We rent handling equipment to warehouses and small plants, where units change hands often, hit racking and are mended on site.
We want a driverless pallet transporter that picks up, carries and sets down pallets by itself, and would take 100 a year.

1. Carry 1,300 kg on a Euro pallet (EN 13698-1, 1,200 × 800 mm) with 250 mm of lift. It enters by the short side, through two openings 227.5 wide and 100 high beside a 145 mm middle block. Pallets may stand 40 mm out of line.
2. Pass a 900 mm doorway and fit our vans: at most 2,200 mm long, 1,950 mm high and 700 kg.
3. Turn within a radius of 1,850 mm.
4. Travel laden at 1.3 m/s or more on level concrete, and start laden on a 3% ramp.
5. Stop laden from full speed within 1 m when power is cut.
6. Run 12 hours on a charge, then charge itself at our docks: 24 V system, 100 A, two sprung brushes, one above the other, 250 and 290 mm from the floor.
7. Take its position by radio from the hall's ceiling cameras. It must detect people and obstacles itself, to ISO 3691-4.
8. Keep the load up if power or any supply line fails.
9. Take knocks on parts that a fitter can replace with hand tools. One fitter with a hoist must get the battery out in 15 minutes.
10. Cost us no more than €40,000.
11. The maker is a sheet-metal and welding shop with some machining. Its largest mill takes work of 600 × 500 mm, and there is no money for dies or moulds.

The designer's answer:

**A hundred millimetres under the pallet**

The load decides the layout. A counterbalanced truck has about 1,050 mm of length left behind its forks. With the load's centre some 700 mm ahead of the front axle, a 700 kg truck would need its own centre 1.3 m behind that axle. That fails. Legs outside the pallet fail at the doorway: 800 plus two 50 mm legs and 10 mm of play a side is 920 mm. So the legs go into the pallet, under the forks.

That leaves a tight stack in the 100 mm opening. The leg is a 100 × 50 bar, 27 mm off the floor. Above it come 7 mm of air and the 6 mm top of the tine, at 90 mm. Ten remain under the pallet's boards. Each tine is a folded channel, 180 wide, that nests over its leg. The pair measures 550 mm over both, with 22.5 mm to the middle block and 25 mm to the outer ones. The last 150 mm narrow to a 90 mm tip, which has 67 mm to the block, so a pallet 40 mm aside still lets it in.

The load's centre lies 600 mm from the heel, so most of the weight stands on the two load rollers: about 635 kg each with all the weight centred, against a rating of 930. At the mast's rear face the leg sees 6.2 kN × 868 mm on a section modulus of 41,700 mm³, or 130 MPa. S355 carries that, but the weld across the leg there needs its toe ground smooth. A 40 mm bar would see 203 MPa, so I keep 50.

**One wheel that drives and steers**

The load rollers cannot steer, so the truck has to turn about a point on their axle. Two fixed driven wheels under the body would scrub sideways. One steered drive wheel, 1,300 mm ahead of the rollers, does not. It turns ±95°, so the truck can pivot about the middle of the load axle, and its front corner sweeps 1,634 mm. With only 60° of steering the sweep would be 1,930.

The motor stands upright on the steering axis and turns with the wheel, which keeps the body 720 mm long. It gives 2.55 N m; through the bought 29:1 gearbox, at 92%, that is 68 N m, or 486 N at the 280 mm wheel. Rolling at 2% takes 380 N for 1,936 kg with the pallet. The peak of 210 N m gives 1,500 N. A 3% ramp takes 950, which leaves 0.28 m/s² for the start.

Turning the wheel on the spot under full load takes about 0.7 × 6.5 kN × 20 mm = 91 N m. A 200 W servo with a 40:1 reducer and a 17-to-85-tooth gear pair gives 110. A second pinion turns an absolute encoder, so the angle is read at the ring gear and not at the servo.

The slewing bearing and both gear meshes need true seats, and a chassis 1.7 m long does not go on this mill. So the seats are cut in a loose 12 mm drive plate, which is bolted and dowelled to the deck. Under the plate, the weldment only has to be straight, drilled and tapped.

**Lifting and holding**

The lift equals the stroke of one cylinder, so there are no chains. It stands between the uprights and pushes the carriage directly. Load, pallet and carriage make 14.1 kN, or 72 bar on a 50 mm bore, with the relief valve at 90. The pack's 11 l/min raise it at 93 mm/s. I weigh an electric ball screw against this. It would take every knock on the forks in its nut and need a brake of its own, whereas here a check valve holds the load without power. A burst valve sits in the cylinder's port, so a torn hose does not drop the load. A ball seat at each end keeps side load off the rod.

The overhang goes into the mast through four rollers. Load and pallet, 13.0 kN at 745 mm from the cylinder, over 470 mm of roller spacing make 20.6 kN a pair, about 10 kN each.

**Twelve hours, and 700 kg**

At an average draw of 375 W, 12 hours take 4.5 kWh. Eight lithium iron phosphate cells of 200 Ah hold 5.1 kWh, and the battery weighs about 54 kg. Lead-acid of that energy, at about 33 Wh/kg, weighs some 155 kg and would put the truck above 700. The charging contacts are two copper bars at the docks' brush heights. They lie in an acetal block with ramped ends, and stay dead until the charger answers.

**Shaping it for this shop**

At 100 a year without dies, the structure is laser-cut plate, sawn bar and channel, welded. The body's covers are 2 mm steel, flat or folded, and the skirts 3 mm. Of the covers, only the two camera hoods have a shape that does not fold, and they are printed. Gearbox, motors, power pack, rollers and most of the electrics are bought. Because the ceiling cameras give the position, I leave out a navigation scanner; that and the folded covers serve the price.

Knocks near the floor land on a 50 × 25 mm steel tube bumper, in two halves with four M6 screws each. Two safety scanners hang in the front corners, each turned 45°, and look out through a slot above it. A third looks back from between the legs. It sees under the pallet only when the forks are up, so the truck travels that way.

**Cables, assembly, service**

The drive motor swings through 190°, so its leads rise in free loops to glands on an arm above it. The carriage's sensor lead hangs in a loop under the deck.

The wheel drive comes up from below into the slewing bearing. The carriage drops into the mast from above. The electrical panel goes in after it, and then the head closes the mast. Hood and battery follow, and the door is last. For service, four screws and the camera's plug free the door. Then the fitter undoes the battery's plugs and two screws and pulls it forward on its skids. A catch stops it after 200 mm, before it can tip, and a slot in each end plate takes the hook.

**Where it stands against the request**

1. Load and lift: 1,300 kg and 250 mm of lift, met by calculation. The forks start 10 mm under the pallet's boards, so the pallet itself rises 240. A pallet 40 mm aside clears the tips; whether a full one then moves over or the truck does is to be tested.
2. Size: met, at 1,980 mm long, 807 wide over the screw heads and 1,738 high. Mass: I aim at 550 kg, but the pieces add up to about 614. That is within 700, and the first truck is to be weighed.
3. Turning: met, 1,634 mm.
4. Speed: met by calculation, 1.5 m/s. The 3% start is met too. At 5% only some 170 N are left, so steeper ramps are out.
5. Stopping: the spring brake gives 16 N m × 29 / 0.14 m = 3.3 kN, which is 0.66 m once it has closed. That asks for a grip of about 0.5 under one wheel, so it is to be tested.
6. Twelve hours: to be tested, since the average draw is an estimate. The contacts match the docks.
7. Detection and ISO 3691-4: to be tested and assessed.
8. Load held: met when the power fails, by the check valve, and when the hose tears, by the burst valve. Missed for a hose that only leaks: the burst valve shuts at 20 l/min, and below that the load sinks, at up to 170 mm/s. Before release, a normally closed seat valve must therefore go between burst valve and hose, opened only to lower; it needs room and a lead at the cylinder's foot.
9. Knocks: met at the bumper and covers, which are screwed on; missed at the forks, legs, mast and deck edge, which are welded. Before release, tines and legs need screwed-on noses, mast and deck edge screwed-on guards; their fit in pallet and doorway is to be worked out. Battery in 15 minutes: to be tested.
10. Price: not costed; the folded covers and the missing navigation scanner serve it.
11. Shop limits: met. The milled pieces fit the table, and nothing needs a die or mould. Hobbing, hardening, chroming and printing go to outside firms.

The weak spot is sideways stability on three wheels. Empty, with the centre of mass about 403 mm up and 24 mm inside the tipping line, a roller lifts at 0.6 m/s² sideways, and at 0.54 with the forks up. The safety controller therefore holds bends to 0.5, which makes the truck slow in them. A protective stop with the wheel turned can still tip it. Two nylon pads, 7 mm off the floor, catch it after 1.2°. That is the price of a truck without castors. Before release, the motor must therefore be made to slow the truck within the same 0.5 in such a stop, before the brake closes, which lengthens the stop and the scanners' fields. For a power cut or a pressed stop button, where the brake closes at once, the pads' hold on a full truck is to be worked out, and both are to be tested before release, empty and full, with the forks up. None of the changes due before release is in the model yet: it still lacks the seat valve, the noses and the guards, and it has the pads as they stand, before their hold is worked out.

design.py (build123d, millimetres) builds the pieces and their assembly, and ends with product, the parts list, where each made piece names the folder of its shop programs. Its other words: bodies: what moves as one, the first standing still; joins: how the copies of a body hold; joints: a tree, each at 0 in the pose drawn; stops: copies that meet at the end of a range; couples: gears, screws, belts and cables; rolls: how it runs on the floor; cables: drawn only; order: each copy with the way it comes from, and how far; show: about six seconds of the product at work; along: threaded on before the wire is fixed; carries: the load of its use; yearly: how many are made in a year; spec: the ratings, loads, sizes and flows of such a product; drives: what moves each axis; tools: tool points with their payload. Part 1 of 5:

FILE: design.py
"""Driverless pallet transporter: 1,300 kg, 250 mm of lift, one steered drive wheel and two load rollers.

x runs across, y from the front panel to the fork tips, z up. Chassis plates and covers share the vehicle's
datum (centreline, front panel, floor); carriage plates share it with the forks lowered.
"""

from functools import cache
from math import acos, atan2, cos, degrees, hypot, radians, sin, tan

from build123d import *


UP, DOWN, FRONT, BACK, RIGHT, LEFT = (0, 0, 1), (0, 0, -1), (0, -1, 0), (0, 1, 0), (1, 0, 0), (-1, 0, 0)
SIDES = (1, -1)
ON, UNDER = (Align.CENTER, Align.CENTER, Align.MIN), (Align.CENTER, Align.CENTER, Align.MAX)
CLEARANCE = {3: 3.4, 4: 4.5, 5: 5.5, 6: 6.6, 8: 9, 10: 11, 12: 13.5}
PITCH = {3: 0.5, 4: 0.7, 5: 0.8, 6: 1, 8: 1.25, 10: 1.5, 12: 1.75, 16: 2}
CLINCH_HOLE = {5: 6.4, 6: 8.7}
COVER_HOLE = 7.5  # for M6, with room for the weldment's tolerance
SWITCH_HOLE, SWITCH_THREAD = 22.3, 22  # IEC 60947-5-1 panel hole, M22 x 1.5
PORT_D, PORT_PITCH = 16.66, 1.337  # G3/8, ISO 228

# Body
HALF, REAR, CORNER = 400, 720, 70
GROUND = 27
SKIRT_Z, SKIRT_T, SKIRT_END = 130, 3, 230
DECK_Z, PLATE = 312, 10
DECK_TOP = DECK_Z + PLATE
SHEET, BEND_R, SEAM = 2, 2, 2
DOOR_TOP, EAVES, TOP, INSET, SEAM_Y = 1043, 1075, 1130, 50, 138
SLOPE = degrees(atan2(TOP - EAVES, INSET))
SLOPE_L = hypot(TOP - EAVES, INSET)
HIP = tan(radians(22.5))
FOOT_FLANGE, REAR_FLANGE, SEAM_FLANGE, SEAM_HALF, TAB_T = 45, 30, 40, 300, 3
BUMPER_W, BUMPER_H, BUMPER_WALL, BUMPER_R = 25, 50, 2, 3
BASE_T = 20
BASE_TOP = GROUND + BASE_T
BASE_BAYS, BAY_X, WELL_X = ((140, 205), (335, 545), (595, 670)), 265, 200
STRUT_XS, FRONT_BAR_Y, FRONT_BAR_X = (195, 230), 55, 315  # outside the struts, the front corners are open to the floor
PAD_D, PAD_H, PAD_X, PAD_FLOOR, PAD_BORE, PAD_FLANGE, PAD_SHIMS, SHIM_T = 60, 14, 330, 4, 12, 1, 3, 2  # anti-tip pads, 7 off the floor: one lands before the outer roller passes its rating; a shim comes out for each 2 mm that the drive tyre wears

# Legs and mast
TRACK, LEG_W, LEG_H, LEG_FROM, LEG_TO = 370, 100, 50, 590, 1540
LEG_X, LEG_TOP = TRACK / 2, GROUND + LEG_H
AXLE_Y, AXLE_D, ROLLER_D, ROLLER_W, CORE_D = 1600, 20, 80, 93, 62
BEARING_D, BEARING_W = 47, 14  # 6204
PIN_D, PIN_L, PULLER_M, PULLER_DEPTH = 5, 50, 8, 12  # spring pin to ISO 8752
CHEEK_T, CHEEK_FROM, CHEEK_TO, CHEEK_Z = 12, 1440, 1710, 22
PIN_X = (LEG_W + CHEEK_T) / 2  # from the middle of the roller
NOSE_Y, NOSE_L, NOSE_Z = 1680, 40, 32
MAST_X, MAST_Y, MAST_W, MAST_D, MAST_WALL = 220, 672, 40, 120, 15
MAST_FRONT, MAST_IN = MAST_Y - MAST_D / 2, MAST_X - MAST_W
HEAD_Z, HEAD_H, HEAD_HALF, HEAD_FRONT, HEAD_REAR = 1600, 125, 250, 248, 732
HEAD_T, HEAD_LIP, CAP_T, CAP_INSET = 3, 24, 10, 4
HEAD_FLOOR = HEAD_Z + HEAD_T
RING_Z, LINK_OUT, CLIP_ZS, CONDUIT_D = 1568, 40, (1207, 1402), 22
CONDUIT_X, CONDUIT_Y = -213, MAST_FRONT - 14

# Chassis plates
WEB_FRONT, CROSS_Z, CROSS_YS = 110, 190, (110, 490)
SILL_Z, SILL_T, SILL_FROM, SILL_TO = 45, 20, 615, 735
SILL_TOP = SILL_Z + SILL_T
TIE_Z, TIE_H, TIE_T = 1060, 60, 15
RAIL_Z, RAIL_W, RAIL_ZS = 270, 25, (370, 820, 1045)
RAIL_X = MAST_X + RAIL_W / 2
LUG_W, LUG_L, LUG_YS = 40, 50, (190, 440)
DECK_BORE, DRIVE_T, DRIVE_BORE, DRIVE_PCD, DRIVE_D, DRIVE_LOBE, SEAT_DEPTH = 250, 12, 180, 284, 312, 212, 2
DRIVE_TOP = DECK_TOP + DRIVE_T
SEAT_Z = DRIVE_TOP - SEAT_DEPTH  # the drive plate's milled seats for the slewing bearing and the pillars
DOWEL_D, DOWEL_L, DOWEL_FIT, DOWEL_SLIP, DOWEL_ANGLES = 8, 20, 7.96, 8.1, (0, 210)
DECK_WAYS = [(130, 88), (160, 88), (110, 545), (335, 650), (-160, 88)]  # charging leads, rear scanner, front scanners

# Traction and steering
STEER_Y, WHEEL_D, WHEEL_W, RIM_D, STEER_RANGE = 300, 280, 80, 230, 95
HELICAL_RATIO, BEVEL_RATIO, LAYSHAFT_X = 4, 7.25, 85
WHEEL_PILOT, WHEEL_PCD, WHEEL_WEB = 60, 90, (-4, 12)
SLEW_BORE, SLEW_RACE, SLEW_OD, SLEW_H, SLEW_INNER_PCD, SLEW_OUTER_PCD, SLEW_BOLTS = 122, 170, 226, 34, 140, 208, 12
MODULE, RING_TEETH, PINION_TEETH, BACKLASH, GEAR_W, GEAR_PILOT = 3, 85, 17, 0.12, 25, 4
GEAR_Z = SEAT_Z + SLEW_H
GEAR_TOP = GEAR_Z + GEAR_W
GEAR_CENTRES, ROOT_RADIUS = MODULE * (RING_TEETH + PINION_TEETH) / 2, 0.4 * MODULE
MOTOR_SPIGOT, MOTOR_PCD, MOTOR_FLANGE, MOTOR_H, MOTOR_SHAFT = 110, 180, 10, 180, 19
BRAKE_H, BRAKE_PCD = 50, 112
PINION_ANGLE, FEEDBACK_ANGLE, HOME_ANGLE, PILLAR_ANGLES, PILLAR_R, PILLAR_D = 90, 127, 60, (63, 109, 145), 188, 30
PINION_W, PINION_BORE, KEY_W, KEY_TO = 28, 20, 6, 12.8  # key 6 x 6, DIN 6885
FEEDBACK_W, FEEDBACK_HUB, FEEDBACK_BORE, FEEDBACK_FLAT = 12, 14, 10, 4
STEER_PLATE_Z, STEER_PLATE_T, STEER_PLATE_RS, STEER_PLATE_ANGLES, UNIT_PILOT = GEAR_TOP + 11, 12, (104, 208), (50, 152), 60
STEER_PLATE_TOP = STEER_PLATE_Z + STEER_PLATE_T
STOP_R, STOP_D, STOP_FIT, STOP_DEPTH, HOME_R = 108, 12, 11.96, 18, 117
HOME_SCREW_L, HOME_HEAD, HOME_GAP = 10, 5.3, 1.2  # the home switch finds the head of an M8 screw on the ring gear
STOP_LEAD = STEER_RANGE + 5  # the pins, 3 degrees in half width, strike 2 degrees past the controller's limit

# Carriage and lift
STROKE, LIFTED, FORK_LOW = 250, 230, 90
HEEL_Y, FORK_L, TINE_W, TINE_H, TINE_T = 805, 1150, 180, 60, 6
TINE_NOSE, TIP_W, TIP_H = 150, 90, 38
CARRIAGE_T, CARRIAGE_TOP, CARRIAGE_NOTCH, CARRIAGE_WINDOW = 12, 680, 103, (240, 570)
RIB_T, RIB_FRONT, RIB_TOP, RIB_FULL, RIB_END = 20, 740, 520, 1150, CHEEK_FROM - 15
RIB_OFFSET = TINE_W / 2 - 2 * TINE_T - RIB_T / 2
CARRIAGE_Y = HEEL_Y - CARRIAGE_T
GUIDE_X, GUIDE_T, GUIDE_FRONT, GUIDE_ZS = 153, 15, 632, (150, 620)
GUIDE_ROLLER_D, GUIDE_ROLLER_W, STUB_D, STUB_L, STUB_COLLAR, STUB_END = 88.4, 23, 45, 13, 11.3, 30.7
GUIDE_REACH = MAST_X - MAST_WALL - 0.2 - GUIDE_X - GUIDE_T  # 0 to 4 mm of shims set each side pad 0.2 off the channel's web
GUIDE_SHIFT = (MAST_D - 2 * MAST_WALL - GUIDE_ROLLER_D) / 2
BRIDGE_Z, BRIDGE_W, BRIDGE_H = 535, 50, 50
SENSOR_X, SENSOR_Z = 88, 108  # level with the pallet's cross board, on the floor and on the tines
BALL_SEAT_H, SHOULDER_D, FLOAT_HOLE, CUSHION_T, CUSHION_FITTED = 9.5, 16, 18, 3, 2.5  # the cylinder rocks on a ball seat at each end, and so takes no side load
CYLINDER_Y, BORE, BARREL_D, ROD_D = 660, 50, 60, 30
FOOT_H, FOOT_SPIGOT, PORT_Z, PISTON_H = 70, 6, 46, 45
HOSE_D, HOSE_R, HOSE_REACH, PORT_ANGLE = 14, 95, 180, 45  # DN8 hose to EN 857 1SC, and its bends; the port looks to the front left, where the hose rises through the deck
GLAND_PILOT, GLAND_THREAD, GLAND_M, GLAND_HEAD = 24, 22, 54, 12
FOOT_Z = SILL_TOP + BALL_SEAT_H
PISTON_Z = FOOT_Z + FOOT_H + FOOT_SPIGOT
GLAND_Z = PISTON_Z + PISTON_H + STROKE
BARREL_L = FOOT_SPIGOT + PISTON_H + STROKE + GLAND_PILOT + GLAND_THREAD
ROD_L = BRIDGE_Z - BALL_SEAT_H - PISTON_Z - PISTON_H
PACK_X, PACK_Y, PACK_Z, PACK_HALF, PACK_BRACKET_T = -275, 400, 560, 65, 8

# Battery
CELL_W, CELL_T, CELL_H, CELLS, POLE_X, POLE_H, BUSBAR_T, BUSBAR_HUMP = 174, 54, 207, 8, 61.5, 5, 3, 6
PAD_T, PAD_FITTED, LINER_T, HOLD_DOWN_L, HOLD_DOWN_T, HOLD_DOWN_X, HOLD_DOWN_SQUEEZE = 3, 2, 2, 350, 25, 32, 6
CELL_PITCH = CELL_T + PAD_FITTED
CASE_W, CASE_H, CASE_FLOOR, CASE_END, CASE_TAB, GRIP_H = 184, 260, 4, 6, 30, 56
STACK_L = CELLS * CELL_PITCH + PAD_FITTED
PRESS_TRAVEL = (CELLS + 1) * (PAD_T - PAD_FITTED) + 5  # with the pressure plate drawn back, the free stack has 5 to spare
PRESS_T, PRESS_X, PRESS_ZS, PRESS_SCREW_L = 6, 45, (50, 160), 30
CASE_INSIDE = PRESS_TRAVEL + PRESS_T + STACK_L + 2 * LINER_T
STACK_Y = (PRESS_TRAVEL + PRESS_T) / 2  # the middle of the stack, from the middle of the case
CASE_L = CASE_INSIDE + 2 * CASE_END
END_LINER_H = CELL_H + LINER_T
HANDLE_W, HANDLE_OUT, HANDLE_D, HANDLE_Z = 120, 45, 14, 130
FUSE_REACH, TAP_FUSE_H = 40, 12
BATTERY_X, BATTERY_Y, SKID_H, SKID_T, SKID_X = 272, 326, 40, 15, 70
RUNNER_W, RUNNER_T, RUNNER_PLAY, CATCH_Y, CATCH_Z, CATCH_PIN, PULL_OUT = 22, 15, 1, -213, 29, 6, 200

# Charging contacts, controls and lamps
CONTACT_Z, BLOCK_W, BLOCK_H, BLOCK_T = 270, 246, 70, 12
RAMP_ANGLE, RAMP_DROP = 15, 8.5  # the block's ends lead the charger's brushes up from the skirt
RAMP_L = RAMP_DROP / tan(radians(RAMP_ANGLE))
BAR_W, BAR_H, BAR_T, BAR_SUNK, BAR_Z, BAR_R, BAR_XS = 152, 18, 6, 5, 20, 4, (-62, 45, 61)
GROOVE_L, GROOVE_W, GROOVE_DEPTH = 216, 4, 3  # creepage groove between the bars; it runs out in the ramps
CONTROL_PITCH, AMBER_Y, STATUS_Z, ZONE_Y, ZONE_Z, ZONE_TILT = 120, 325, 166, 570, 1660, 20
ZONE_W, ZONE_REACH = 100, 34
VISOR_Z, VISOR_H, VISOR_FOOT, VISOR_CROWN, VISOR_RIDGE, VISOR_OUT, VISOR_RIDGE_Z = 912, 54, 96, 61, 52, 23, 38
VISOR_TILT = degrees(atan2(VISOR_OUT, VISOR_RIDGE_Z))
CAMERA_W, CAMERA_H, CAMERA_D = 100, 26, 25
SPOT_Y, SPOT_Z, SPOT_DIP, SPOT_D, SPOT_LENS = 430, 1645, 25, 68, 54  # its beam leaves by a slot in the head's floor and lands 3 m ahead
SPOT_HEEL = SPOT_Y + (SPOT_Z - HEAD_FLOOR) * tan(radians(SPOT_DIP))
SCANNER_X, SCANNER_Y, SCANNER_Z, SCANNER_EARS, REAR_SCANNER_Y = 305, 95, 170, (58, 25), 741
PANEL_HALF, PANEL_Z, PANEL_H, PANEL_T = 350, 690, 370, 8
PANEL_Y = MAST_FRONT - SHEET - PANEL_T
BOARD_W, BOARD_H, BOARD_T, BOARD_HOLES, BOARD_SPACER = 130, 80, 1.6, (120, 70), 10
BOARD_PLUGS = [(x, y) for y in (-32, 32) for x in (-42, -21, 0, 21, 42)] + [(47, -6)]  # J1 to J11
ARM_X, ARM_Y, ARM_Z, ARM_H, ARM_T = 64, 400, 912, 66, 4  # holds the fixed ends of the traction motor's leads
ARM_WAYS = [(-32, 960), (0, 960), (32, 960), (-16, 930), (-48, 930), (16, 930)]
WIRE_X, WIRE_END_H = 80, 14
EAR_T, EAR_OUT = 4, 8
UNITS = {  # x, z, width, height, depth on the electrical panel
    "Traction controller": (0, 775, 170, 110, 55), "Steering controller": (-160, 775, 80, 110, 40),
    "Pump contactor": (-295, 785, 60, 60, 55), "Main contactor": (160, 785, 60, 60, 55), "Main fuse": (290, 785, 70, 40, 35), "Steering fuse": (112, 730, 36, 24, 30),
    "Computer": (-225, 945, 190, 120, 60), "Safety controller": (150, 960, 110, 150, 70),
    "Network switch": (250, 945, 50, 120, 60), "Converter": (315, 945, 50, 120, 60)}


def at(point, way=UP, along=None):
    """A place whose z points that way: out of the work, for a screw."""
    way = Vector(way).normalized()
    return Location(Plane(point, x_dir=along or (RIGHT if abs(way.X) < 1e-6 else Vector(UP).cross(way)), z_dir=way))


def sunk(places, depth):
    return [p * Pos(0, 0, -depth) for p in places]


def behind(places, grip):
    """Where the nuts of these screws sit."""
    return [p * Rot(180, 0, 0) for p in sunk(places, grip)]


def polar(radius, angle, z=0):
    return (radius * cos(radians(angle)), radius * sin(radians(angle)), z)


def circle_of(pcd, count, z=0, start=0):
    return [Pos(polar(pcd / 2, start + k * 360 / count, z)) for k in range(count)]


def on_side(places, side):
    return [p for p in places if p.position.X * side > 0]


def within(seat, places):
    return [seat * p for p in places]


def meshed(angle, z):
    """A pinion in mesh with the ring gear, at that angle round the steering axis."""
    return STEER * Pos(polar(GEAR_CENTRES, angle, z)) * Rot(0, 0, angle * (1 + RING_TEETH / PINION_TEETH) + 180 + 180 / PINION_TEETH)


def ears(height):
    return [Pos(0, s * (height / 2 + EAR_OUT), EAR_T) for s in SIDES]


# Seats of the units
STEER = Pos(0, STEER_Y, 0)
DRIVE_PLATE = STEER * Pos(0, 0, DECK_TOP)
WHEEL = at((0, STEER_Y, WHEEL_D / 2), RIGHT)
MOTOR = STEER * Pos(0, 0, GEAR_TOP)
BRAKE = MOTOR * Pos(0, 0, MOTOR_H)
MOTOR_ENCODER = BRAKE * Pos(0, 0, BRAKE_H)
GEARMOTOR = STEER * Pos(polar(GEAR_CENTRES, PINION_ANGLE, STEER_PLATE_TOP))
ANGLE_ENCODER = STEER * Pos(polar(GEAR_CENTRES, FEEDBACK_ANGLE, STEER_PLATE_TOP)) * Rot(0, 0, FEEDBACK_ANGLE)
HOME_SWITCH = STEER * Pos(polar(HOME_R, HOME_ANGLE, STEER_PLATE_TOP))
PINION = meshed(PINION_ANGLE, GEAR_Z - 2)
FEEDBACK = meshed(FEEDBACK_ANGLE, GEAR_TOP - FEEDBACK_W - 5)
AXLES = [at((s * LEG_X, AXLE_Y, ROLLER_D / 2), RIGHT) for s in SIDES]
AXLE_PINS = [at((s * (LEG_X - PIN_X), AXLE_Y, LEG_TOP - 3)) for s in SIDES]
LIFT = Pos(0, 0, LIFTED)
GUIDE_CENTRES = [(MAST_Y - GUIDE_SHIFT, GUIDE_ZS[0]), (MAST_Y + GUIDE_SHIFT, GUIDE_ZS[1])]  # the load leans them on opposite flanges
CHEEK_CLAMPS = [(y, z) for y in (MAST_Y + 55, CARRIAGE_Y - 20) for z in GUIDE_ZS]  # hold the cheek while its seats are bored
GUIDE_ROLLERS = [LIFT * at((s * (GUIDE_X + GUIDE_T), y, z), (s, 0, 0)) for s in SIDES for y, z in GUIDE_CENTRES]
CYLINDER = Pos(0, CYLINDER_Y, 0)
FOOT = CYLINDER * Rot(0, 0, PORT_ANGLE) * Pos(0, 0, FOOT_Z)
PACK = Pos(PACK_X, PACK_Y, PACK_Z)
BALL_SEATS = [at((0, CYLINDER_Y, SILL_TOP)), LIFT * at((0, CYLINDER_Y, BRIDGE_Z), DOWN)]
FITTINGS = [FOOT * at((2 - BARREL_D / 2, 0, PORT_Z), LEFT), PACK * at((PACK_HALF, 0, 28), RIGHT)]
BATTERY = Pos(BATTERY_X, BATTERY_Y, DECK_TOP + SKID_H + CASE_FLOOR)
CELL_YS = [STACK_Y + (k - (CELLS - 1) / 2) * CELL_PITCH for k in range(CELLS)]
PRESSURE_PLATE = BATTERY * at((0, PRESS_TRAVEL - CASE_INSIDE / 2, LINER_T + END_LINER_H / 2), BACK)
END_LINERS = [BATTERY * at((0, STACK_Y + s * STACK_L / 2, LINER_T + END_LINER_H / 2), (0, s, 0)) for s in (-1, 1)]
POLES = BATTERY * Pos(0, 0, LINER_T + CELL_H + POLE_H)
BUSBARS = [POLES * Pos((-1) ** k * POLE_X, y + CELL_PITCH / 2, 0) for k, y in enumerate(CELL_YS[:-1])]
BATTERY_FUSE = POLES * Pos(-POLE_X, CELL_YS[0], 0)
LUGS = [BATTERY_FUSE * Pos(FUSE_REACH, 0, BUSBAR_T), POLES * Pos(-POLE_X, CELL_YS[-1], 0)]
MANAGER = BATTERY * Pos(0, 0, CASE_H + SHEET)
CHARGE_FUSE = MANAGER * Pos(0, -152, 0)
RUNNERS = [BATTERY * Pos(s * (SKID_X - SKID_T / 2 - RUNNER_PLAY), 0, -CASE_FLOOR - RUNNER_T / 2) * Rot(0, 90 + 90 * s, 0) for s in SIDES]
CATCH = at((BATTERY_X - SKID_X - SKID_T / 2, BATTERY_Y + CATCH_Y, DECK_TOP + CATCH_Z), LEFT)
BLOCK = at((0, SKIRT_T, CONTACT_Z), FRONT)
BARS = [BLOCK * Pos(0, s * BAR_Z, BLOCK_T - BAR_SUNK) for s in SIDES]
VISOR = at((0, 0, VISOR_Z), FRONT)
VISOR_FACE = Pos(0, VISOR_RIDGE_Z / 2 + 2, VISOR_OUT * (0.5 + 2 / VISOR_RIDGE_Z)) * Rot(VISOR_TILT, 0, 0)
LOAD_VISOR = at((0, HEAD_REAR - HEAD_T + SHEET, 1640), BACK, LEFT)  # looks down past the fork tips
VISOR_FACES = [VISOR * VISOR_FACE, LOAD_VISOR * VISOR_FACE]
FRONT_SCANNERS = [at((s * SCANNER_X, SCANNER_Y, SCANNER_Z), DOWN, (1, s, 0)) for s in SIDES]  # each faces its corner, and sees along the front and one whole flank
SCANNERS = [*FRONT_SCANNERS, Pos(0, REAR_SCANNER_Y, SILL_TOP)]
UNIT = {name: at((x, PANEL_Y, z), FRONT) for name, (x, z, *_) in UNITS.items()}
BOARD = at((-15, PANEL_Y - BOARD_SPACER, 945), FRONT)
WIRE_END = LIFT * Pos(WIRE_X, CYLINDER_Y, BRIDGE_Z + BRIDGE_H)
GLANDS = [at((x, ARM_Y - ARM_T, z), FRONT) for x, z in ARM_WAYS]
DRAW_WIRE = at((WIRE_X, MAST_FRONT + TIE_T, TIE_Z + TIE_H / 2), BACK, UP)
PALLET_SENSOR = LIFT * at((SENSOR_X, CARRIAGE_Y, SENSOR_Z), FRONT)
CONTROLS = [at((k * CONTROL_PITCH, INSET / 2, (TOP + EAVES) / 2), (0, EAVES - TOP, INSET)) for k in range(-2, 3)]
STOP_BUTTONS = [at((0, 107, TOP)), at((294, 666, TOP)), at((-294, 666, TOP))]
PENDANT_SOCKET, RESET_BUTTON = at((-312, 547, TOP)), at((-285, 600, TOP))
AMBERS = [at((s * (HALF - INSET / 2), AMBER_Y, (TOP + EAVES) / 2), (s * (TOP - EAVES), 0, INSET)) for s in SIDES]
STATUS_LAMPS = [at((s * (HALF - CORNER / 2), CORNER / 2, STATUS_Z), (s, -1, 0)) for s in SIDES]
LIFTING_RINGS = [at((s * MAST_X, MAST_Y, RING_Z), (s, 0, 0)) for s in SIDES]
CLIPS = [at((-MAST_IN - 10, MAST_FRONT, z), FRONT) for z in CLIP_ZS]
ZONE_BRACKETS = [at((s * HEAD_HALF, ZONE_Y, ZONE_Z), (s, 0, 0)) for s in SIDES]
ZONE_LAMPS = [p * Pos(0, 0, ZONE_REACH) * Rot(-ZONE_TILT, 0, 0) for p in ZONE_BRACKETS]
AERIAL, BEACON = at((-HEAD_HALF, 285, 1656), LEFT), at((0, 565, HEAD_Z), DOWN)
RADIO, TERMINALS = at((-130, 420, HEAD_FLOOR)), at((130, 420, HEAD_FLOOR))
BLUE_SPOT = Pos(0, SPOT_Y, SPOT_Z) * Rot(SPOT_DIP - 90, 0, 0) * Pos(0, 0, SHEET) * Rot(0, 0, 90)

# Screws: each place is the face under the head
BASE_SCREWS = [at((s * (MAST_X + LUG_W / 2), y, GROUND), DOWN) for s in SIDES for y in LUG_YS]
PAD_SEATS = [at((s * PAD_X, STEER_Y, GROUND), DOWN) for s in SIDES]  # in line with the drive wheel, so that they rise with it at a sill or ramp
SHIMS = [p * Pos(0, 0, k * SHIM_T) for k in range(PAD_SHIMS) for p in PAD_SEATS]
PADS = sunk(PAD_SEATS, -PAD_SHIMS * SHIM_T)
PAD_SCREWS = sunk(PADS, -PAD_FLOOR - PAD_FLANGE)
BUMPER_XS, SIDE_YS, BUMPER_SCREW_Z = (38, 288), (227, 569), GROUND + BASE_T / 2
BUMPER_SCREWS = [at((s * x, 0, BUMPER_SCREW_Z), FRONT) for s in SIDES for x in BUMPER_XS] + [at((s * HALF, y, BUMPER_SCREW_Z), (s, 0, 0)) for s in SIDES for y in SIDE_YS]
DOOR_X, DOOR_ZS, SKIRT_SCREW_Z = 276, (346, 1021), 287
SKIRT_FRONT_SCREWS = [at((s * x, 0, z), FRONT) for s in SIDES for x, z in ((16, 222), (145, SKIRT_SCREW_Z), (DOOR_X, SKIRT_SCREW_Z))]
SKIRT_SCREWS = SKIRT_FRONT_SCREWS + [at((s * HALF, y, SKIRT_SCREW_Z), (s, 0, 0)) for s in SIDES for y in SIDE_YS]
SEAM_WASHER = at((0, 0, 194), FRONT)
DOOR_SCREWS = [at((s * DOOR_X, 0, z), FRONT) for z in DOOR_ZS for s in SIDES]
HOOD_SCREWS = [at((s * (HALF - 34), y, DECK_Z), DOWN) for s in SIDES for y in (175, 420, 635)]
CONSOLE_SCREWS = [at((s * x, SEAM_Y + SHEET, TOP - 26), BACK) for s in SIDES for x in (80, 230)]
REAR_RAIL_SCREWS = [at((s * RAIL_X, REAR, z), BACK) for s in SIDES for z in RAIL_ZS]
REAR_HOOD_SCREWS = [at((s * (HALF - 19), REAR, z), BACK) for s in SIDES for z in (380, 705, 1030)]
BULKHEAD_SCREWS = [at((s * RAIL_X, MAST_FRONT - SHEET, RAIL_ZS[0]), FRONT) for s in SIDES]
PANEL_SCREWS = [at((s * RAIL_X, PANEL_Y, z), FRONT) for s in SIDES for z in RAIL_ZS[1:]]
UNIT_SCREWS = [UNIT[name] * p for name, sizes in UNITS.items() for p in ears(sizes[3])]
ARM_SCREWS = [at((ARM_X + 21, PANEL_Y - ARM_T, ARM_Z + ARM_H / 2 + s * 22), FRONT) for s in SIDES]
BOARD_SEATS = [Pos(s * BOARD_HOLES[0] / 2, k * BOARD_HOLES[1] / 2, 0) for s in SIDES for k in SIDES]
BOARD_SPACERS, BOARD_SCREWS = sunk(within(BOARD, BOARD_SEATS), BOARD_SPACER), sunk(within(BOARD, BOARD_SEATS), -BOARD_T)
DRIVE_SCREWS = within(STEER, circle_of(DRIVE_PCD, SLEW_BOLTS, DRIVE_TOP, 15))
DOWELS = [STEER * Pos(polar(DRIVE_PCD / 2, a, DRIVE_TOP)) for a in DOWEL_ANGLES]
SLEW_SCREWS = within(STEER, circle_of(SLEW_OUTER_PCD, SLEW_BOLTS, SEAT_Z + 22, 15))
RING_SCREWS = within(STEER, circle_of(SLEW_INNER_PCD, SLEW_BOLTS, GEAR_TOP - 11))
MOTOR_SEATS, BRAKE_SEATS = circle_of(MOTOR_PCD, 4, MOTOR_FLANGE, 45), circle_of(BRAKE_PCD, 3, BRAKE_H, 90)
MOTOR_ENCODER_SEATS, GEARMOTOR_SEATS, ANGLE_ENCODER_SEATS = circle_of(72, 2, 3), circle_of(96, 4, 10, 45), circle_of(74, 4, 5, 45)
WHEEL_SCREWS = [WHEEL * p * Rot(180, 0, 0) for p in circle_of(WHEEL_PCD, 5, WHEEL_WEB[0])]
PILLARS = [STEER * Pos(polar(PILLAR_R, a, SEAT_Z)) for a in PILLAR_ANGLES]
PILLAR_SCREWS = sunk(PILLARS, SEAT_Z - STEER_PLATE_TOP)
STOP_SEATS = [Pos(polar(STOP_R, a, GEAR_W)) for a in (STEER_PLATE_ANGLES[0] - STOP_LEAD, STEER_PLATE_ANGLES[1] + STOP_LEAD)]
HOME_MARK = Pos(polar(HOME_R - 2, HOME_ANGLE, GEAR_W))
HOME_DEPTH, HOME_REACH = HOME_SCREW_L + 2, STEER_PLATE_TOP - GEAR_TOP - HOME_HEAD - HOME_GAP
PINION_WASHER = PINION * Rot(180, 0, 0)
FEEDBACK_SCREW = at((FEEDBACK_FLAT + 10, 0, FEEDBACK_W + FEEDBACK_HUB / 2), RIGHT)
CUSHIONS = [at((0, CYLINDER_Y, SILL_Z), DOWN), LIFT * at((0, CYLINDER_Y, BRIDGE_Z + BRIDGE_H))]
CUSHION_WASHERS = sunk(CUSHIONS, -CUSHION_FITTED)
FOOT_SCREW, ROD_SCREW = sunk(CUSHION_WASHERS, -3)
PACK_SEATS = [at((s * 41, PACK_HALF + PACK_BRACKET_T, 28), BACK) for s in SIDES]
PACK_BOLTS = [at((s * 53, s * 53, 64)) for s in SIDES] + [at((s * 53, -s * 53, -8), DOWN) for s in SIDES]
PACK_FOOT_SCREWS = [at((PACK_X + s * 45, PACK_Y + PACK_HALF + y, DECK_TOP + PACK_BRACKET_T)) for s in SIDES for y in (47, 78)]
BATTERY_SCREWS = [BATTERY * Pos(s * SKID_X, -CASE_L / 2 - CASE_TAB + 13, 0) for s in SIDES]
CELL_SCREWS = sunk([POLES * Pos(s * POLE_X, y, 0) for y in CELL_YS for s in SIDES] + LUGS[:1], -BUSBAR_T)
LID_SEATS = [at((k * (CASE_W / 2 + SHEET), s * 160, CASE_H - 17), (k, 0, 0)) for k in SIDES for s in SIDES]
HANDLE_SEATS = [at((0, -CASE_INSIDE / 2, HANDLE_Z + s * HANDLE_W / 2), BACK) for s in SIDES]
PRESS_SEATS = [at((s * PRESS_X, -CASE_L / 2, z), FRONT) for s in SIDES for z in PRESS_ZS]
PRESS_NUTS = within(BATTERY, PRESS_SEATS)
PRESS_SCREWS = sunk(PRESS_NUTS, CASE_END + PRESS_TRAVEL - PRESS_SCREW_L)
MANAGER_SIZE, CHARGE_FUSE_SIZE, RADIO_SIZE, TERMINALS_SIZE = (140, 200, 45), (60, 30, 35), (110, 80, 30), (130, 40, 25)
LID_EARS = within(MANAGER, ears(MANAGER_SIZE[1])) + within(CHARGE_FUSE, ears(CHARGE_FUSE_SIZE[1]))
BAR_SCREWS, POST_SCREWS = [p * Pos(x, 0, BAR_T) for p in BARS for x in BAR_XS[:2]], [p * Pos(BAR_XS[2], 0, BAR_T) for p in BARS]
POST = (12, CLEARANCE[5], 23)  # carries the charging current from bar to lug
CHARGE_LUGS = behind(POST_SCREWS, BAR_T + POST[2])
BLOCK_SEATS = [Pos(s * 51, 0, BLOCK_T) for s in SIDES]
SCANNER_SEATS = [Pos(s * SCANNER_EARS[0], -SCANNER_EARS[1], 6) for s in SIDES]
SCANNER_SCREWS = [p * q for p in SCANNERS for q in SCANNER_SEATS]
HANGER_T, HANGER_WEB = 3, 62
HANGERS = behind(FRONT_SCANNERS, 0)
HANGER_SEATS = [Pos(s * 45, HANGER_WEB - 22, DECK_Z - SCANNER_Z) for s in SIDES]
HANGER_SCREWS = sunk([p * q for p in HANGERS for q in HANGER_SEATS], -PLATE)
HEAD_SCREWS = [at((s * (MAST_X - MAST_WALL / 2), MAST_Y + k * 32, HEAD_FLOOR + PLATE)) for s in SIDES for k in SIDES]
TIE_SCREWS = [at((s * 150, MAST_Y - 17, HEAD_Z), DOWN) for s in SIDES]
CAP_SCREWS = [at((s * (HEAD_HALF - 15), y, HEAD_Z + HEAD_H + CAP_T)) for s in SIDES for y in (290, 490, 690)]
ZONE_SEATS = [Pos(s * 25, 22, SHEET) for s in SIDES]
ZONE_SCREWS = [p * q for p in ZONE_BRACKETS for q in ZONE_SEATS]
ZONE_PIVOTS = [at((s * (ZONE_W / 2 + SHEET), 0, ZONE_REACH), (s, 0, 0)) for s in SIDES]
AMBER_SEATS = [Pos(s * 50, 0, 0) for s in SIDES]
AMBER_SCREWS = behind([p * q for p in AMBERS for q in AMBER_SEATS], SHEET)
VISOR_SEATS = [Pos(s * (VISOR_FOOT + 6), VISOR_H / 2, 0) for s in SIDES]
CAMERA_SEATS = [Pos(s * 22.5, 0, -CAMERA_D) for s in SIDES]
CABLE_HOLE, HOSE_HOLE, SMALL_HOLE, GROMMET_BORE = 22, 28, 11, 11.5
LID_WAYS = [at((38, y, CASE_H + SHEET)) for y in (CELL_YS[0], CELL_YS[-1])]
TAP_WAYS = [at((s * POLE_X, CELL_YS[1], CASE_H + SHEET)) for s in SIDES]
HOSE_WAY = FOOT * Pos(-HOSE_REACH, 0, DECK_TOP - FOOT_Z)
BULKHEAD_WAYS = [at((130, MAST_FRONT - SHEET, 655), FRONT)]  # height encoder's cable
CARRIAGE_GLAND = at((70, DECK_WAYS[2][1], DECK_Z), DOWN)  # grips the pallet sensor's lead, which hangs from it in a loop under the deck
DECK_GROMMETS, LAMP_WAYS = [at((x, y, DECK_TOP)) for x, y in DECK_WAYS], [p * Pos(0, 48, 0) for p in ZONE_BRACKETS]
DOOR_EARS, LOAD_EARS = (behind(within(seat, VISOR_SEATS), SHEET + EAR_T) for seat in (VISOR, LOAD_VISOR))
HEAD_EARS = within(RADIO, ears(RADIO_SIZE[1])) + within(TERMINALS, ears(TERMINALS_SIZE[1])) + LOAD_EARS
SPOT_EARS, SPOT_FEET = within(BLUE_SPOT, ears(SPOT_D + 2)), [Pos(s * 43, SPOT_HEEL + 30, HEAD_FLOOR + SHEET) for s in SIDES]
HEAD_STUDS = sunk(HEAD_EARS, EAR_T + HEAD_T) + sunk(SPOT_FEET, SHEET + HEAD_T)
STUDS = sunk(DOOR_EARS + SPOT_EARS, EAR_T + SHEET) + HEAD_STUDS
STUD_NUTS = DOOR_EARS + SPOT_EARS + HEAD_EARS + SPOT_FEET
PANEL_NUTS = behind([*CONTROLS, *STOP_BUTTONS, PENDANT_SOCKET, RESET_BUTTON], SHEET) + behind([AERIAL, BEACON], HEAD_T)
CLINCH_6 = {"Hood-1": behind(HOOD_SCREWS, PLATE + SHEET) + behind(REAR_HOOD_SCREWS, 2 * SHEET), "Console-1": behind(CONSOLE_SCREWS, 2 * SHEET),
            "Door tab-1": behind(DOOR_SCREWS[2:3], SHEET + TAB_T), "Door tab-2": behind(DOOR_SCREWS[3:], SHEET + TAB_T)}
CLINCH_5 = {"Head tray-1": behind(CAP_SCREWS, CAP_T + HEAD_T) + behind(ZONE_SCREWS, SHEET + HEAD_T),
            "Battery wall-1": behind(within(BATTERY, LID_SEATS[:2]), 2 * SHEET), "Battery wall-2": behind(within(BATTERY, LID_SEATS[2:]), 2 * SHEET),
            "Battery lid-1": behind(LID_EARS, EAR_T + SHEET),
            **{f"Scanner hanger-{k + 1}": behind(SCANNER_SCREWS[2 * k:2 * k + 2], 6 + HANGER_T) + behind(HANGER_SCREWS[2 * k:2 * k + 2], PLATE + HANGER_T) for k in (0, 1)}}


# ---------------------------------------------------------------- features

def drill(places, d, depth):
    with Locations(*places):
        Cylinder(d / 2, depth, align=UNDER, mode=Mode.SUBTRACT)


def blind(places, d, depth):
    """A drilled hole that ends in the drill's point."""
    drill(places, d, depth)
    with Locations(*sunk(places, depth)):
        Cone(0, d / 2, d / 2 / tan(radians(59)), align=UNDER, mode=Mode.SUBTRACT)


def tap(places, m, depth):
    """A blind tapped hole, drilled three pitches deeper than its thread."""
    drill(places, m, depth)
    blind(places, m - PITCH[m], depth + 3 * PITCH[m])


def countersink(places, m, depth):
    """For ISO 10642 heads."""
    drill(places, CLEARANCE[m], depth)
    with Locations(*places):
        Cone(m / 2, 1.12 * m, 0.62 * m, align=UNDER, mode=Mode.SUBTRACT)


def rod(places, d, length):
    with Locations(*places):
        Cylinder(d / 2, length, align=ON)


def brick(xs, ys, zs, mode=Mode.ADD):
    with Locations((sum(xs) / 2, sum(ys) / 2, sum(zs) / 2)):
        Box(*(abs(b - a) for a, b in (xs, ys, zs)), mode=mode)


def outline(points, plane=Plane.XY, r=0):
    """A closed outline; r rounds every corner."""
    area = sum(a[0] * b[1] - b[0] * a[1] for a, b in zip(points, points[1:] + points[:1]))
    with BuildSketch(plane) as sketch:
        Polygon(*(points if area > 0 else points[::-1]), align=None)
        if r:
            fillet(sketch.vertices(), r)
    return sketch.sketch


def oblong(xs, ys, plane=Plane.XY, r=0):
    return outline([(xs[0], ys[0]), (xs[1], ys[0]), (xs[1], ys[1]), (xs[0], ys[1])], plane, r)


def mirrored(half):
    return half + [(-x, y) for x, y in half[::-1]]


def across(y):
    """The plane (x, z) at that y; it extrudes toward the front."""
    return Plane.XZ.offset(-y)


def spin(section, mode=Mode.ADD):
    """Revolves a half section, given as (diameter, z), about z."""
    revolve(outline([(d / 2, z) for d, z in section], Plane.XZ), Axis.Z, mode=mode)


def strip(points, t, r, plane):
    """The section of a folded sheet: the metal lies left of the points, and r is the inside radius of its bends."""
    path = [Vector(p) for p in points]
    ways = [(b - a).normalized() for a, b in zip(path, path[1:])]
    lefts = [Vector(-w.Y, w.X) for w in ways]
    other = [p + (a + b) * (t / (1 + a.dot(b))) for p, a, b in zip(path, lefts[:1] + lefts, lefts + lefts[-1:])]
    with BuildSketch(plane) as sketch:
        Polygon(*path, *other[::-1], align=None)
        for k in range(1, len(path) - 1):
            inner, outer = (other[k], path[k]) if ways[k - 1].cross(ways[k]).Z > 0 else (path[k], other[k])
            fillet(sketch.vertices().sort_by_distance(inner)[0], r)
            fillet(sketch.vertices().sort_by_distance(outer)[0], r + t)
    return sketch.sketch


def flange(a, b, normal, angle, length, flare=(0, 0), gaps=(0, 0), relief=0, t=SHEET):
    """Folds a cover's flange inward along the sharp outside edge a to b, with an inside radius of t; seen from outside, the face lies left of it.
    flare lengthens the far edge at each end and gaps hold the ends back. Returns the far edge and the flange's normal."""
    a, b, normal = Vector(a), Vector(b), Vector(normal).normalized()
    along, span, back = (b - a).normalized(), (b - a).length, 2 * t * tan(radians(angle / 2))
    face, ends = Plane(a, x_dir=along, z_dir=normal), (gaps[0], span - gaps[1])
    extrude(oblong((0, span), (-1, back), face), -t, mode=Mode.SUBTRACT)
    for xs in ((-relief, 0), (span, span + relief)) if relief else ():
        extrude(oblong(xs, (-1, back + t), face), -t, mode=Mode.SUBTRACT)
    hinge = Axis(face.from_local_coords((0, back, -2 * t)), along)
    revolve(oblong(ends, (-t, 0), Plane(face.from_local_coords((0, back, 0)), x_dir=along, z_dir=-face.y_dir)), hinge, angle)
    leg = Plane(a, x_dir=along, z_dir=normal.rotate(Axis((0, 0, 0), along), angle))
    extrude(outline([(ends[0], -back), (ends[0] - flare[0], -length), (ends[1] + flare[1], -length), (ends[1], -back)], leg), -t)
    return leg.from_local_coords((-flare[0], -length)), leg.from_local_coords((span + flare[1], -length)), leg.z_dir


def gear_outline(teeth):
    """Involute teeth, 20 degrees, with one tooth on +x."""
    pitch_r, involute = MODULE * teeth / 2, lambda a: degrees(tan(a) - a)
    base_r, root_r, tip_r = pitch_r * cos(radians(20)), pitch_r - 1.25 * MODULE, pitch_r + MODULE
    half = lambda r: 90 / teeth - degrees(BACKLASH / 2 / pitch_r) + involute(radians(20)) - involute(acos(min(base_r / r, 1)))
    radii = [max(base_r, root_r) + (tip_r - max(base_r, root_r)) * (k / 4) ** 1.4 for k in range(5)]
    edges = []
    for turn in (k * 360 / teeth for k in range(teeth)):
        for s in SIDES:
            edges.append(Edge.make_spline([Vector(polar(r, turn + s * half(r))) for r in radii]))
            if base_r > root_r:
                edges.append(Edge.make_line(polar(root_r, turn + s * half(root_r)), polar(base_r, turn + s * half(base_r))))
        edges.append(Edge.make_three_point_arc(*(polar(tip_r, turn + s * half(tip_r)) for s in (-1, 0, 1))))
        edges.append(Edge.make_three_point_arc(*(polar(root_r, turn + a) for a in (half(root_r), 180 / teeth, 360 / teeth - half(root_r)))))
    outline = Face(Wire.combine(edges)[0])
    return outline.fillet_2d(ROOT_RADIUS, [v for v in outline.vertices() if Vector(v).length < root_r + 0.01])


def plan(inset=0):
    """The right half of the body's plan, from the front corner round to the rear."""
    return [(HALF - CORNER - inset * HIP, inset), (HALF - inset, CORNER + inset * HIP), (HALF - inset, REAR - inset)]


def handed(points, side):
    return points if side > 0 else [(-x, y) for x, y in points[::-1]]


# ---------------------------------------------------------------- chassis weldment

def make_leg():
    """The toe of the upright's weld across it is ground smooth."""
    with BuildPart() as part:
        Box(LEG_W, LEG_TO - LEG_FROM, LEG_H, align=(Align.CENTER, Align.MIN, Align.MIN))
    return part.part


def make_wheel_cheek():
    """About the axle; x runs toward the tip. The pin's hole goes right through, so that the pin can be driven out; one cheek serves both sides, and the inner one takes the pin."""
    start, tip, low, high = CHEEK_FROM - AXLE_Y, CHEEK_TO - AXLE_Y, CHEEK_Z - ROLLER_D / 2, LEG_TOP - ROLLER_D / 2
    with BuildPart() as part:
        extrude(outline([(start, low), (tip - 30, low), (tip, low + 10), (tip, high - 12), (tip - 30, high), (start, high)], r=3), CHEEK_T)
        drill([Pos(0, 0, CHEEK_T)], AXLE_D, CHEEK_T)
        drill([at((0, high, CHEEK_T / 2), BACK)], PIN_D, high - low)
    return part.part


def make_leg_nose():
    with BuildPart() as part:
        Box(LEG_W, NOSE_L, BASE_T, align=ON)
    return part.part


def make_upright(side):
    """Open toward the centreline. After welding, the pair is straightened parallel within 0.5."""
    length, seat = HEAD_Z - LEG_TOP, Pos(side * MAST_X, MAST_Y, LEG_TOP).inverse()
    with BuildPart() as part:
        brick((0, -side * MAST_W), (-MAST_D / 2, MAST_D / 2), (0, length))
        brick((-side * MAST_WALL, -side * MAST_W), (MAST_WALL - MAST_D / 2, MAST_D / 2 - MAST_WALL), (0, length), Mode.SUBTRACT)
        drill(within(seat, on_side(LIFTING_RINGS, side)), 12, MAST_WALL)
        tap(within(seat, sunk(on_side(HEAD_SCREWS, side), HEAD_T + PLATE)), 8, 16)
        if side < 0:
            tap(within(seat, CLIPS), 5, 9)
    return part.part


def make_web():
    """x is the vehicle's y, y its z."""
    with BuildPart() as part:
        extrude(outline([(WEB_FRONT, BASE_TOP), (LEG_FROM, BASE_TOP), (LEG_FROM, LEG_TOP), (MAST_FRONT, LEG_TOP), (MAST_FRONT, DECK_Z), (WEB_FRONT, DECK_Z)]), PLATE)
        extrude(oblong((WEB_FRONT + 70, CROSS_YS[1] - 25), (SKIRT_Z, DECK_Z - 70), r=40), PLATE, mode=Mode.SUBTRACT)
    return part.part


def make_cross_web():
    half = MAST_X - PLATE
    with BuildPart() as part:
        extrude(outline(mirrored([(half - 90, -70), (half - 30, CROSS_Z - DECK_Z), (half, CROSS_Z - DECK_Z), (half, 0)])), PLATE)
    return part.part


def make_sill():
    """Carries the cylinder and the rear scanner between the legs."""
    with BuildPart() as part:
        extrude(oblong((LEG_W / 2 - LEG_X, LEG_X - LEG_W / 2), (SILL_FROM, SILL_TO), Plane.XY.offset(SILL_Z)), SILL_T)
        drill(CUSHIONS[:1], FLOAT_HOLE, SILL_T)
        tap(sunk(SCANNER_SCREWS[4:], 6), 5, 9)
    return part.part


def make_mast_tie():
    with BuildPart() as part:
        extrude(oblong((-MAST_IN, MAST_IN), (TIE_Z, TIE_Z + TIE_H), across(MAST_FRONT + TIE_T)), TIE_T)
        drill(sunk(within(DRAW_WIRE, ears(60)), EAR_T), 5, TIE_T)
    return part.part


def make_deck():
    """Its painted edge is the strip between skirt and shell. After welding it is straightened flat within 0.3 under the drive plate."""
    top = lambda places: [at((p.position.X, p.position.Y, DECK_TOP)) for p in places]
    with BuildPart() as part:
        extrude(outline(mirrored(plan() + [(MAST_X, REAR), (MAST_X, MAST_FRONT)]), Plane.XY.offset(DECK_Z)), PLATE)
        drill(top([STEER]), DECK_BORE, PLATE)
        drill(DECK_GROMMETS, CABLE_HOLE, PLATE)
        drill([HOSE_WAY], HOSE_HOLE, PLATE)
        drill([CARRIAGE_GLAND], 16, PLATE)  # M16 x 1.5
        drill(top(DRIVE_SCREWS + PACK_FOOT_SCREWS), 8, PLATE)
        drill(top(DOWELS), DOWEL_SLIP, PLATE)
        drill(HANGER_SCREWS, CLEARANCE[5], PLATE)
        drill(HOOD_SCREWS, COVER_HOLE, PLATE)
    return part.part


def make_front_rail():
    """Carries the skirts and the charging contacts."""
    wing, drop = DOOR_X + 18, BLOCK_W / 2 + 8
    with BuildPart() as part:
        extrude(outline(mirrored([(25, 176), (drop, 222), (drop, RAIL_Z), (wing, RAIL_Z), (wing, DECK_Z)]), across(SKIRT_T + PLATE)), PLATE)
        for z in (CONTACT_Z - BAR_Z, CONTACT_Z + BAR_Z):
            extrude(oblong((-BAR_W / 2, BAR_W / 2), (z - 11, z + 11), across(SKIRT_T + PLATE), 6), PLATE, mode=Mode.SUBTRACT)
        drill(sunk(SKIRT_FRONT_SCREWS, SKIRT_T), 6, PLATE)
        drill(sunk([SEAM_WASHER], SKIRT_T), 8, PLATE)
        drill(sunk(within(BLOCK, BLOCK_SEATS), BLOCK_T), 5, PLATE)
    return part.part

def make_side_rail():
    with BuildPart() as part:
        extrude(oblong((SIDE_YS[0] - 25, SIDE_YS[1] + 25), (RAIL_Z, DECK_Z)), PLATE)
        drill([Pos(y, SKIRT_SCREW_Z, PLATE) for y in SIDE_YS], 6, PLATE)
    return part.part


def make_cover_rail():
    with BuildPart() as part:
        extrude(oblong((-RAIL_W / 2, RAIL_W / 2), (RAIL_ZS[0] - 30, RAIL_ZS[-1] + 30)), PLATE)
        drill([Pos(0, z, PLATE) for z in RAIL_ZS], 6, PLATE)
    return part.part


def make_base_lug():
    with BuildPart() as part:
        Box(LUG_W, LUG_L, PLATE, align=UNDER)
        drill([Pos()], 10, PLATE)
    return part.part


def make_door_lug():
    with BuildPart() as part:
        extrude(oblong((-20, 20), (DECK_TOP - DOOR_ZS[0], 13)), -PLATE)
        drill([Pos()], 6, PLATE)
    return part.part


def make_battery_skid():
    """The battery slides along it until its floor is under the hook."""
    end, slot = CASE_L / 2 + CASE_TAB, SKID_H + CASE_FLOOR + 0.5
    with BuildPart() as part:
        extrude(outline([(-end, 0), (end + 10, 0), (end + 10, slot + 14), (end - 16, slot + 14), (end - 16, slot + 4), (end - 9, slot), (end - 4, slot), (end - 4, SKID_H), (-end, SKID_H)]), SKID_T)
        tap([at((13 - end, SKID_H, SKID_T / 2), BACK)], 8, 15)
        drill([Pos(CATCH_Y, CATCH_Z, SKID_T)], 12, SKID_T)  # M12 x 1.5, for the catch
    return part.part


# ---------------------------------------------------------------- base frame, bumper, load rollers

def make_base_frame():
    """Arms reach out to the bumper and the pads; through the bays between them a driver reaches the hood's screws."""
    notch, level, (near, far) = LEG_X + LEG_W / 2 + 3, Plane.XY.offset(GROUND), BASE_BAYS[0]
    corner = [(STRUT_XS[1], FRONT_BAR_Y), (FRONT_BAR_X, FRONT_BAR_Y), (FRONT_BAR_X, 0), (HALF, 0), (HALF, far), (BAY_X, far), (BAY_X, near), (STRUT_XS[1], near)]
    with BuildPart() as part:
        extrude(outline(mirrored(plan(BUMPER_W) + [(notch, REAR - BUMPER_W), (notch, LEG_FROM - 5)]), level), BASE_T)
        extrude(oblong((-WELL_X, WELL_X), (BASE_BAYS[0][0], REAR), level, 50), BASE_T, mode=Mode.SUBTRACT)
        for s in SIDES:
            extrude(oblong((s * 50, s * STRUT_XS[0]), (FRONT_BAR_Y, WEB_FRONT - 5), level, 15), BASE_T, mode=Mode.SUBTRACT)
            extrude(outline(handed(corner, s), level, 15), BASE_T, mode=Mode.SUBTRACT)
            for ys in BASE_BAYS[1:]:
                extrude(oblong((s * BAY_X, s * HALF), ys, level, 15), BASE_T, mode=Mode.SUBTRACT)
        countersink(BASE_SCREWS, 10, BASE_T)
        drill(PAD_SEATS, 8, BASE_T)
        tap(sunk(BUMPER_SCREWS, BUMPER_W), 6, 12)
    return part.part


def make_anti_tip_pad():
    """Slides on the floor without marking it; a steel sleeve takes the screw's clamp."""
    with BuildPart() as part:
        spin([(PAD_BORE, 0), (PAD_D, 0), (PAD_D, PAD_H - 5), (PAD_D - 20, PAD_H), (16, PAD_H), (16, PAD_FLOOR), (PAD_BORE, PAD_FLOOR)])
    return part.part


def make_pad_shim():
    with BuildPart() as part:
        rod([Pos()], PAD_D, SHIM_T)
        drill([Pos(0, 0, SHIM_T)], CLEARANCE[8], SHIM_T)
    return part.part


BUMPER_PATH = [(1, 0), *plan(), (LEG_X + LEG_W / 2 + 5, REAR)]
BUMPER_MITRES = (0, 22.5, 22.5, 45, 0)
SLEEVE = (11, COVER_HOLE, BUMPER_W - BUMPER_WALL)  # keeps the screw from crushing the tube


def bumper_run(k, side=1):
    """Outside length, mitres and seat of the k-th tube from the front; its origin is the middle of its axis."""
    a, b = (Vector(p) for p in handed(BUMPER_PATH[k:k + 2], side))
    way = (b - a).normalized()
    middle = (a + b) / 2 + Vector(-way.Y, way.X) * (BUMPER_W / 2) + Vector(0, 0, GROUND + BUMPER_H / 2)
    return (b - a).length, BUMPER_MITRES[k:k + 2][::side], at(middle, UP, way)


def make_bumper_tube(k, side=1):
    length, mitres, seat = bumper_run(k, side)
    cuts = [BUMPER_W * tan(radians(m)) for m in mitres]
    half = BUMPER_W / 2
    with BuildPart() as part:
        with BuildSketch(Plane.YZ):
            RectangleRounded(BUMPER_W, BUMPER_H, BUMPER_R)
            RectangleRounded(BUMPER_W - 2 * BUMPER_WALL, BUMPER_H - 2 * BUMPER_WALL, BUMPER_R - BUMPER_WALL, mode=Mode.SUBTRACT)
        extrude(amount=length / 2, both=True)
        extrude(outline([(-length / 2 - cuts[0], -3 * half), (length / 2 + cuts[1], -3 * half), (length / 2 - 2 * cuts[1], 3 * half), (2 * cuts[0] - length / 2, 3 * half)]), BUMPER_H, both=True, mode=Mode.INTERSECT)
        if k in (0, 2):
            screws = within(seat.inverse(), on_side(BUMPER_SCREWS[2 * k:2 * k + 4], side))
            drill(screws, COVER_HOLE, BUMPER_WALL)
            drill(behind(screws, BUMPER_W), SLEEVE[0] + 0.2, BUMPER_WALL)
    return part.part


AXLE_L, AXLE_FIT = LEG_W + 2 * CHEEK_T, AXLE_D - 0.03
SPACER_D, INNER_SPACER, OUTER_SPACER = 27, ROLLER_W - 2 * BEARING_W, (LEG_W - ROLLER_W) / 2 - 0.4


def make_load_axle():
    """A spring pin through its inner end keeps it from turning and walking; a screw in its outer end turns it to the pin's hole, or draws it."""
    with BuildPart() as part:
        Cylinder(AXLE_FIT / 2, AXLE_L)
        chamfer(part.edges().filter_by(GeomType.CIRCLE), 1)
        drill([at((0, AXLE_D / 2, -PIN_X), BACK)], PIN_D, AXLE_D)
        tap([Pos(0, 0, AXLE_L / 2)], PULLER_M, PULLER_DEPTH)
    return part.part


def make_spacer(outside, bore, length):
    with BuildPart() as part:
        spin([(bore, 0), (outside - 1, 0), (outside, 0.5), (outside, length - 0.5), (outside - 1, length), (bore, length)])
    return part.part


# ---------------------------------------------------------------- covers

def make_skirt(side):
    """One half; the notch at the seam takes the charging contacts."""
    with BuildPart() as part:
        extrude(strip(handed([(0.5, 0), *plan(), (SKIRT_END, REAR)], side), SKIRT_T, SKIRT_T, Plane.XY.offset(SKIRT_Z)), DECK_Z - SKIRT_Z - 0.5)
        brick((-BLOCK_W / 2 - 1, BLOCK_W / 2 + 1), (0, SKIRT_T), (CONTACT_Z - BLOCK_H / 2 - 1, DECK_Z), Mode.SUBTRACT)
        drill(on_side(SKIRT_SCREWS, side), COVER_HOLE, SKIRT_T)
        drill([SEAM_WASHER], CLEARANCE[8], SKIRT_T)
        drill(on_side(STATUS_LAMPS, side), 8.2, SKIRT_T)
    return part.part


def visor_outline(more=0):
    return mirrored([(VISOR_FOOT + 2 * more, -more), (VISOR_CROWN + more, VISOR_H + more)])


def make_door():
    half = plan()[:2] + [(HALF, SEAM_Y)]
    with BuildPart() as part:
        extrude(strip(handed(half, -1) + half, SHEET, BEND_R, Plane.XY.offset(DECK_TOP)), DOOR_TOP - DECK_TOP)
        extrude(outline(visor_outline(0.6), Plane(VISOR)), -SHEET, mode=Mode.SUBTRACT)
        drill(DOOR_SCREWS, COVER_HOLE, SHEET)
        drill(within(VISOR, VISOR_SEATS), 4, SHEET)
    return part.part


def make_console():
    """Five slopes, each with its upright band, folded from one blank."""
    # the hips are welded and dressed before coating, and drawn as they leave the brake
    half = plan(INSET)[:2] + [(HALF - INSET, SEAM_Y)]
    rim = [(x, y, TOP) for x, y in handed(half, -1) + half]
    with BuildPart() as part:
        extrude(outline([p[:2] for p in rim], Plane.XY.offset(TOP)), -SHEET)
        for k, (a, b) in enumerate(zip(rim, rim[1:])):
            hips = (k > 0, k < len(rim) - 2)
            eaves = flange(a, b, UP, SLOPE, SLOPE_L, [INSET * HIP * h for h in hips], [1.1 * h for h in hips])
            flange(*eaves, 90 - SLOPE, EAVES - DOOR_TOP - SEAM, gaps=[1.1 * h for h in hips])
        flange((SEAM_HALF, SEAM_Y, TOP), (-SEAM_HALF, SEAM_Y, TOP), UP, 90, SEAM_FLANGE, relief=SHEET)
        drill(CONTROLS + STOP_BUTTONS[:1], SWITCH_HOLE, SHEET)
        drill(CLINCH_6["Console-1"], CLINCH_HOLE[6], SHEET)
    return part.part
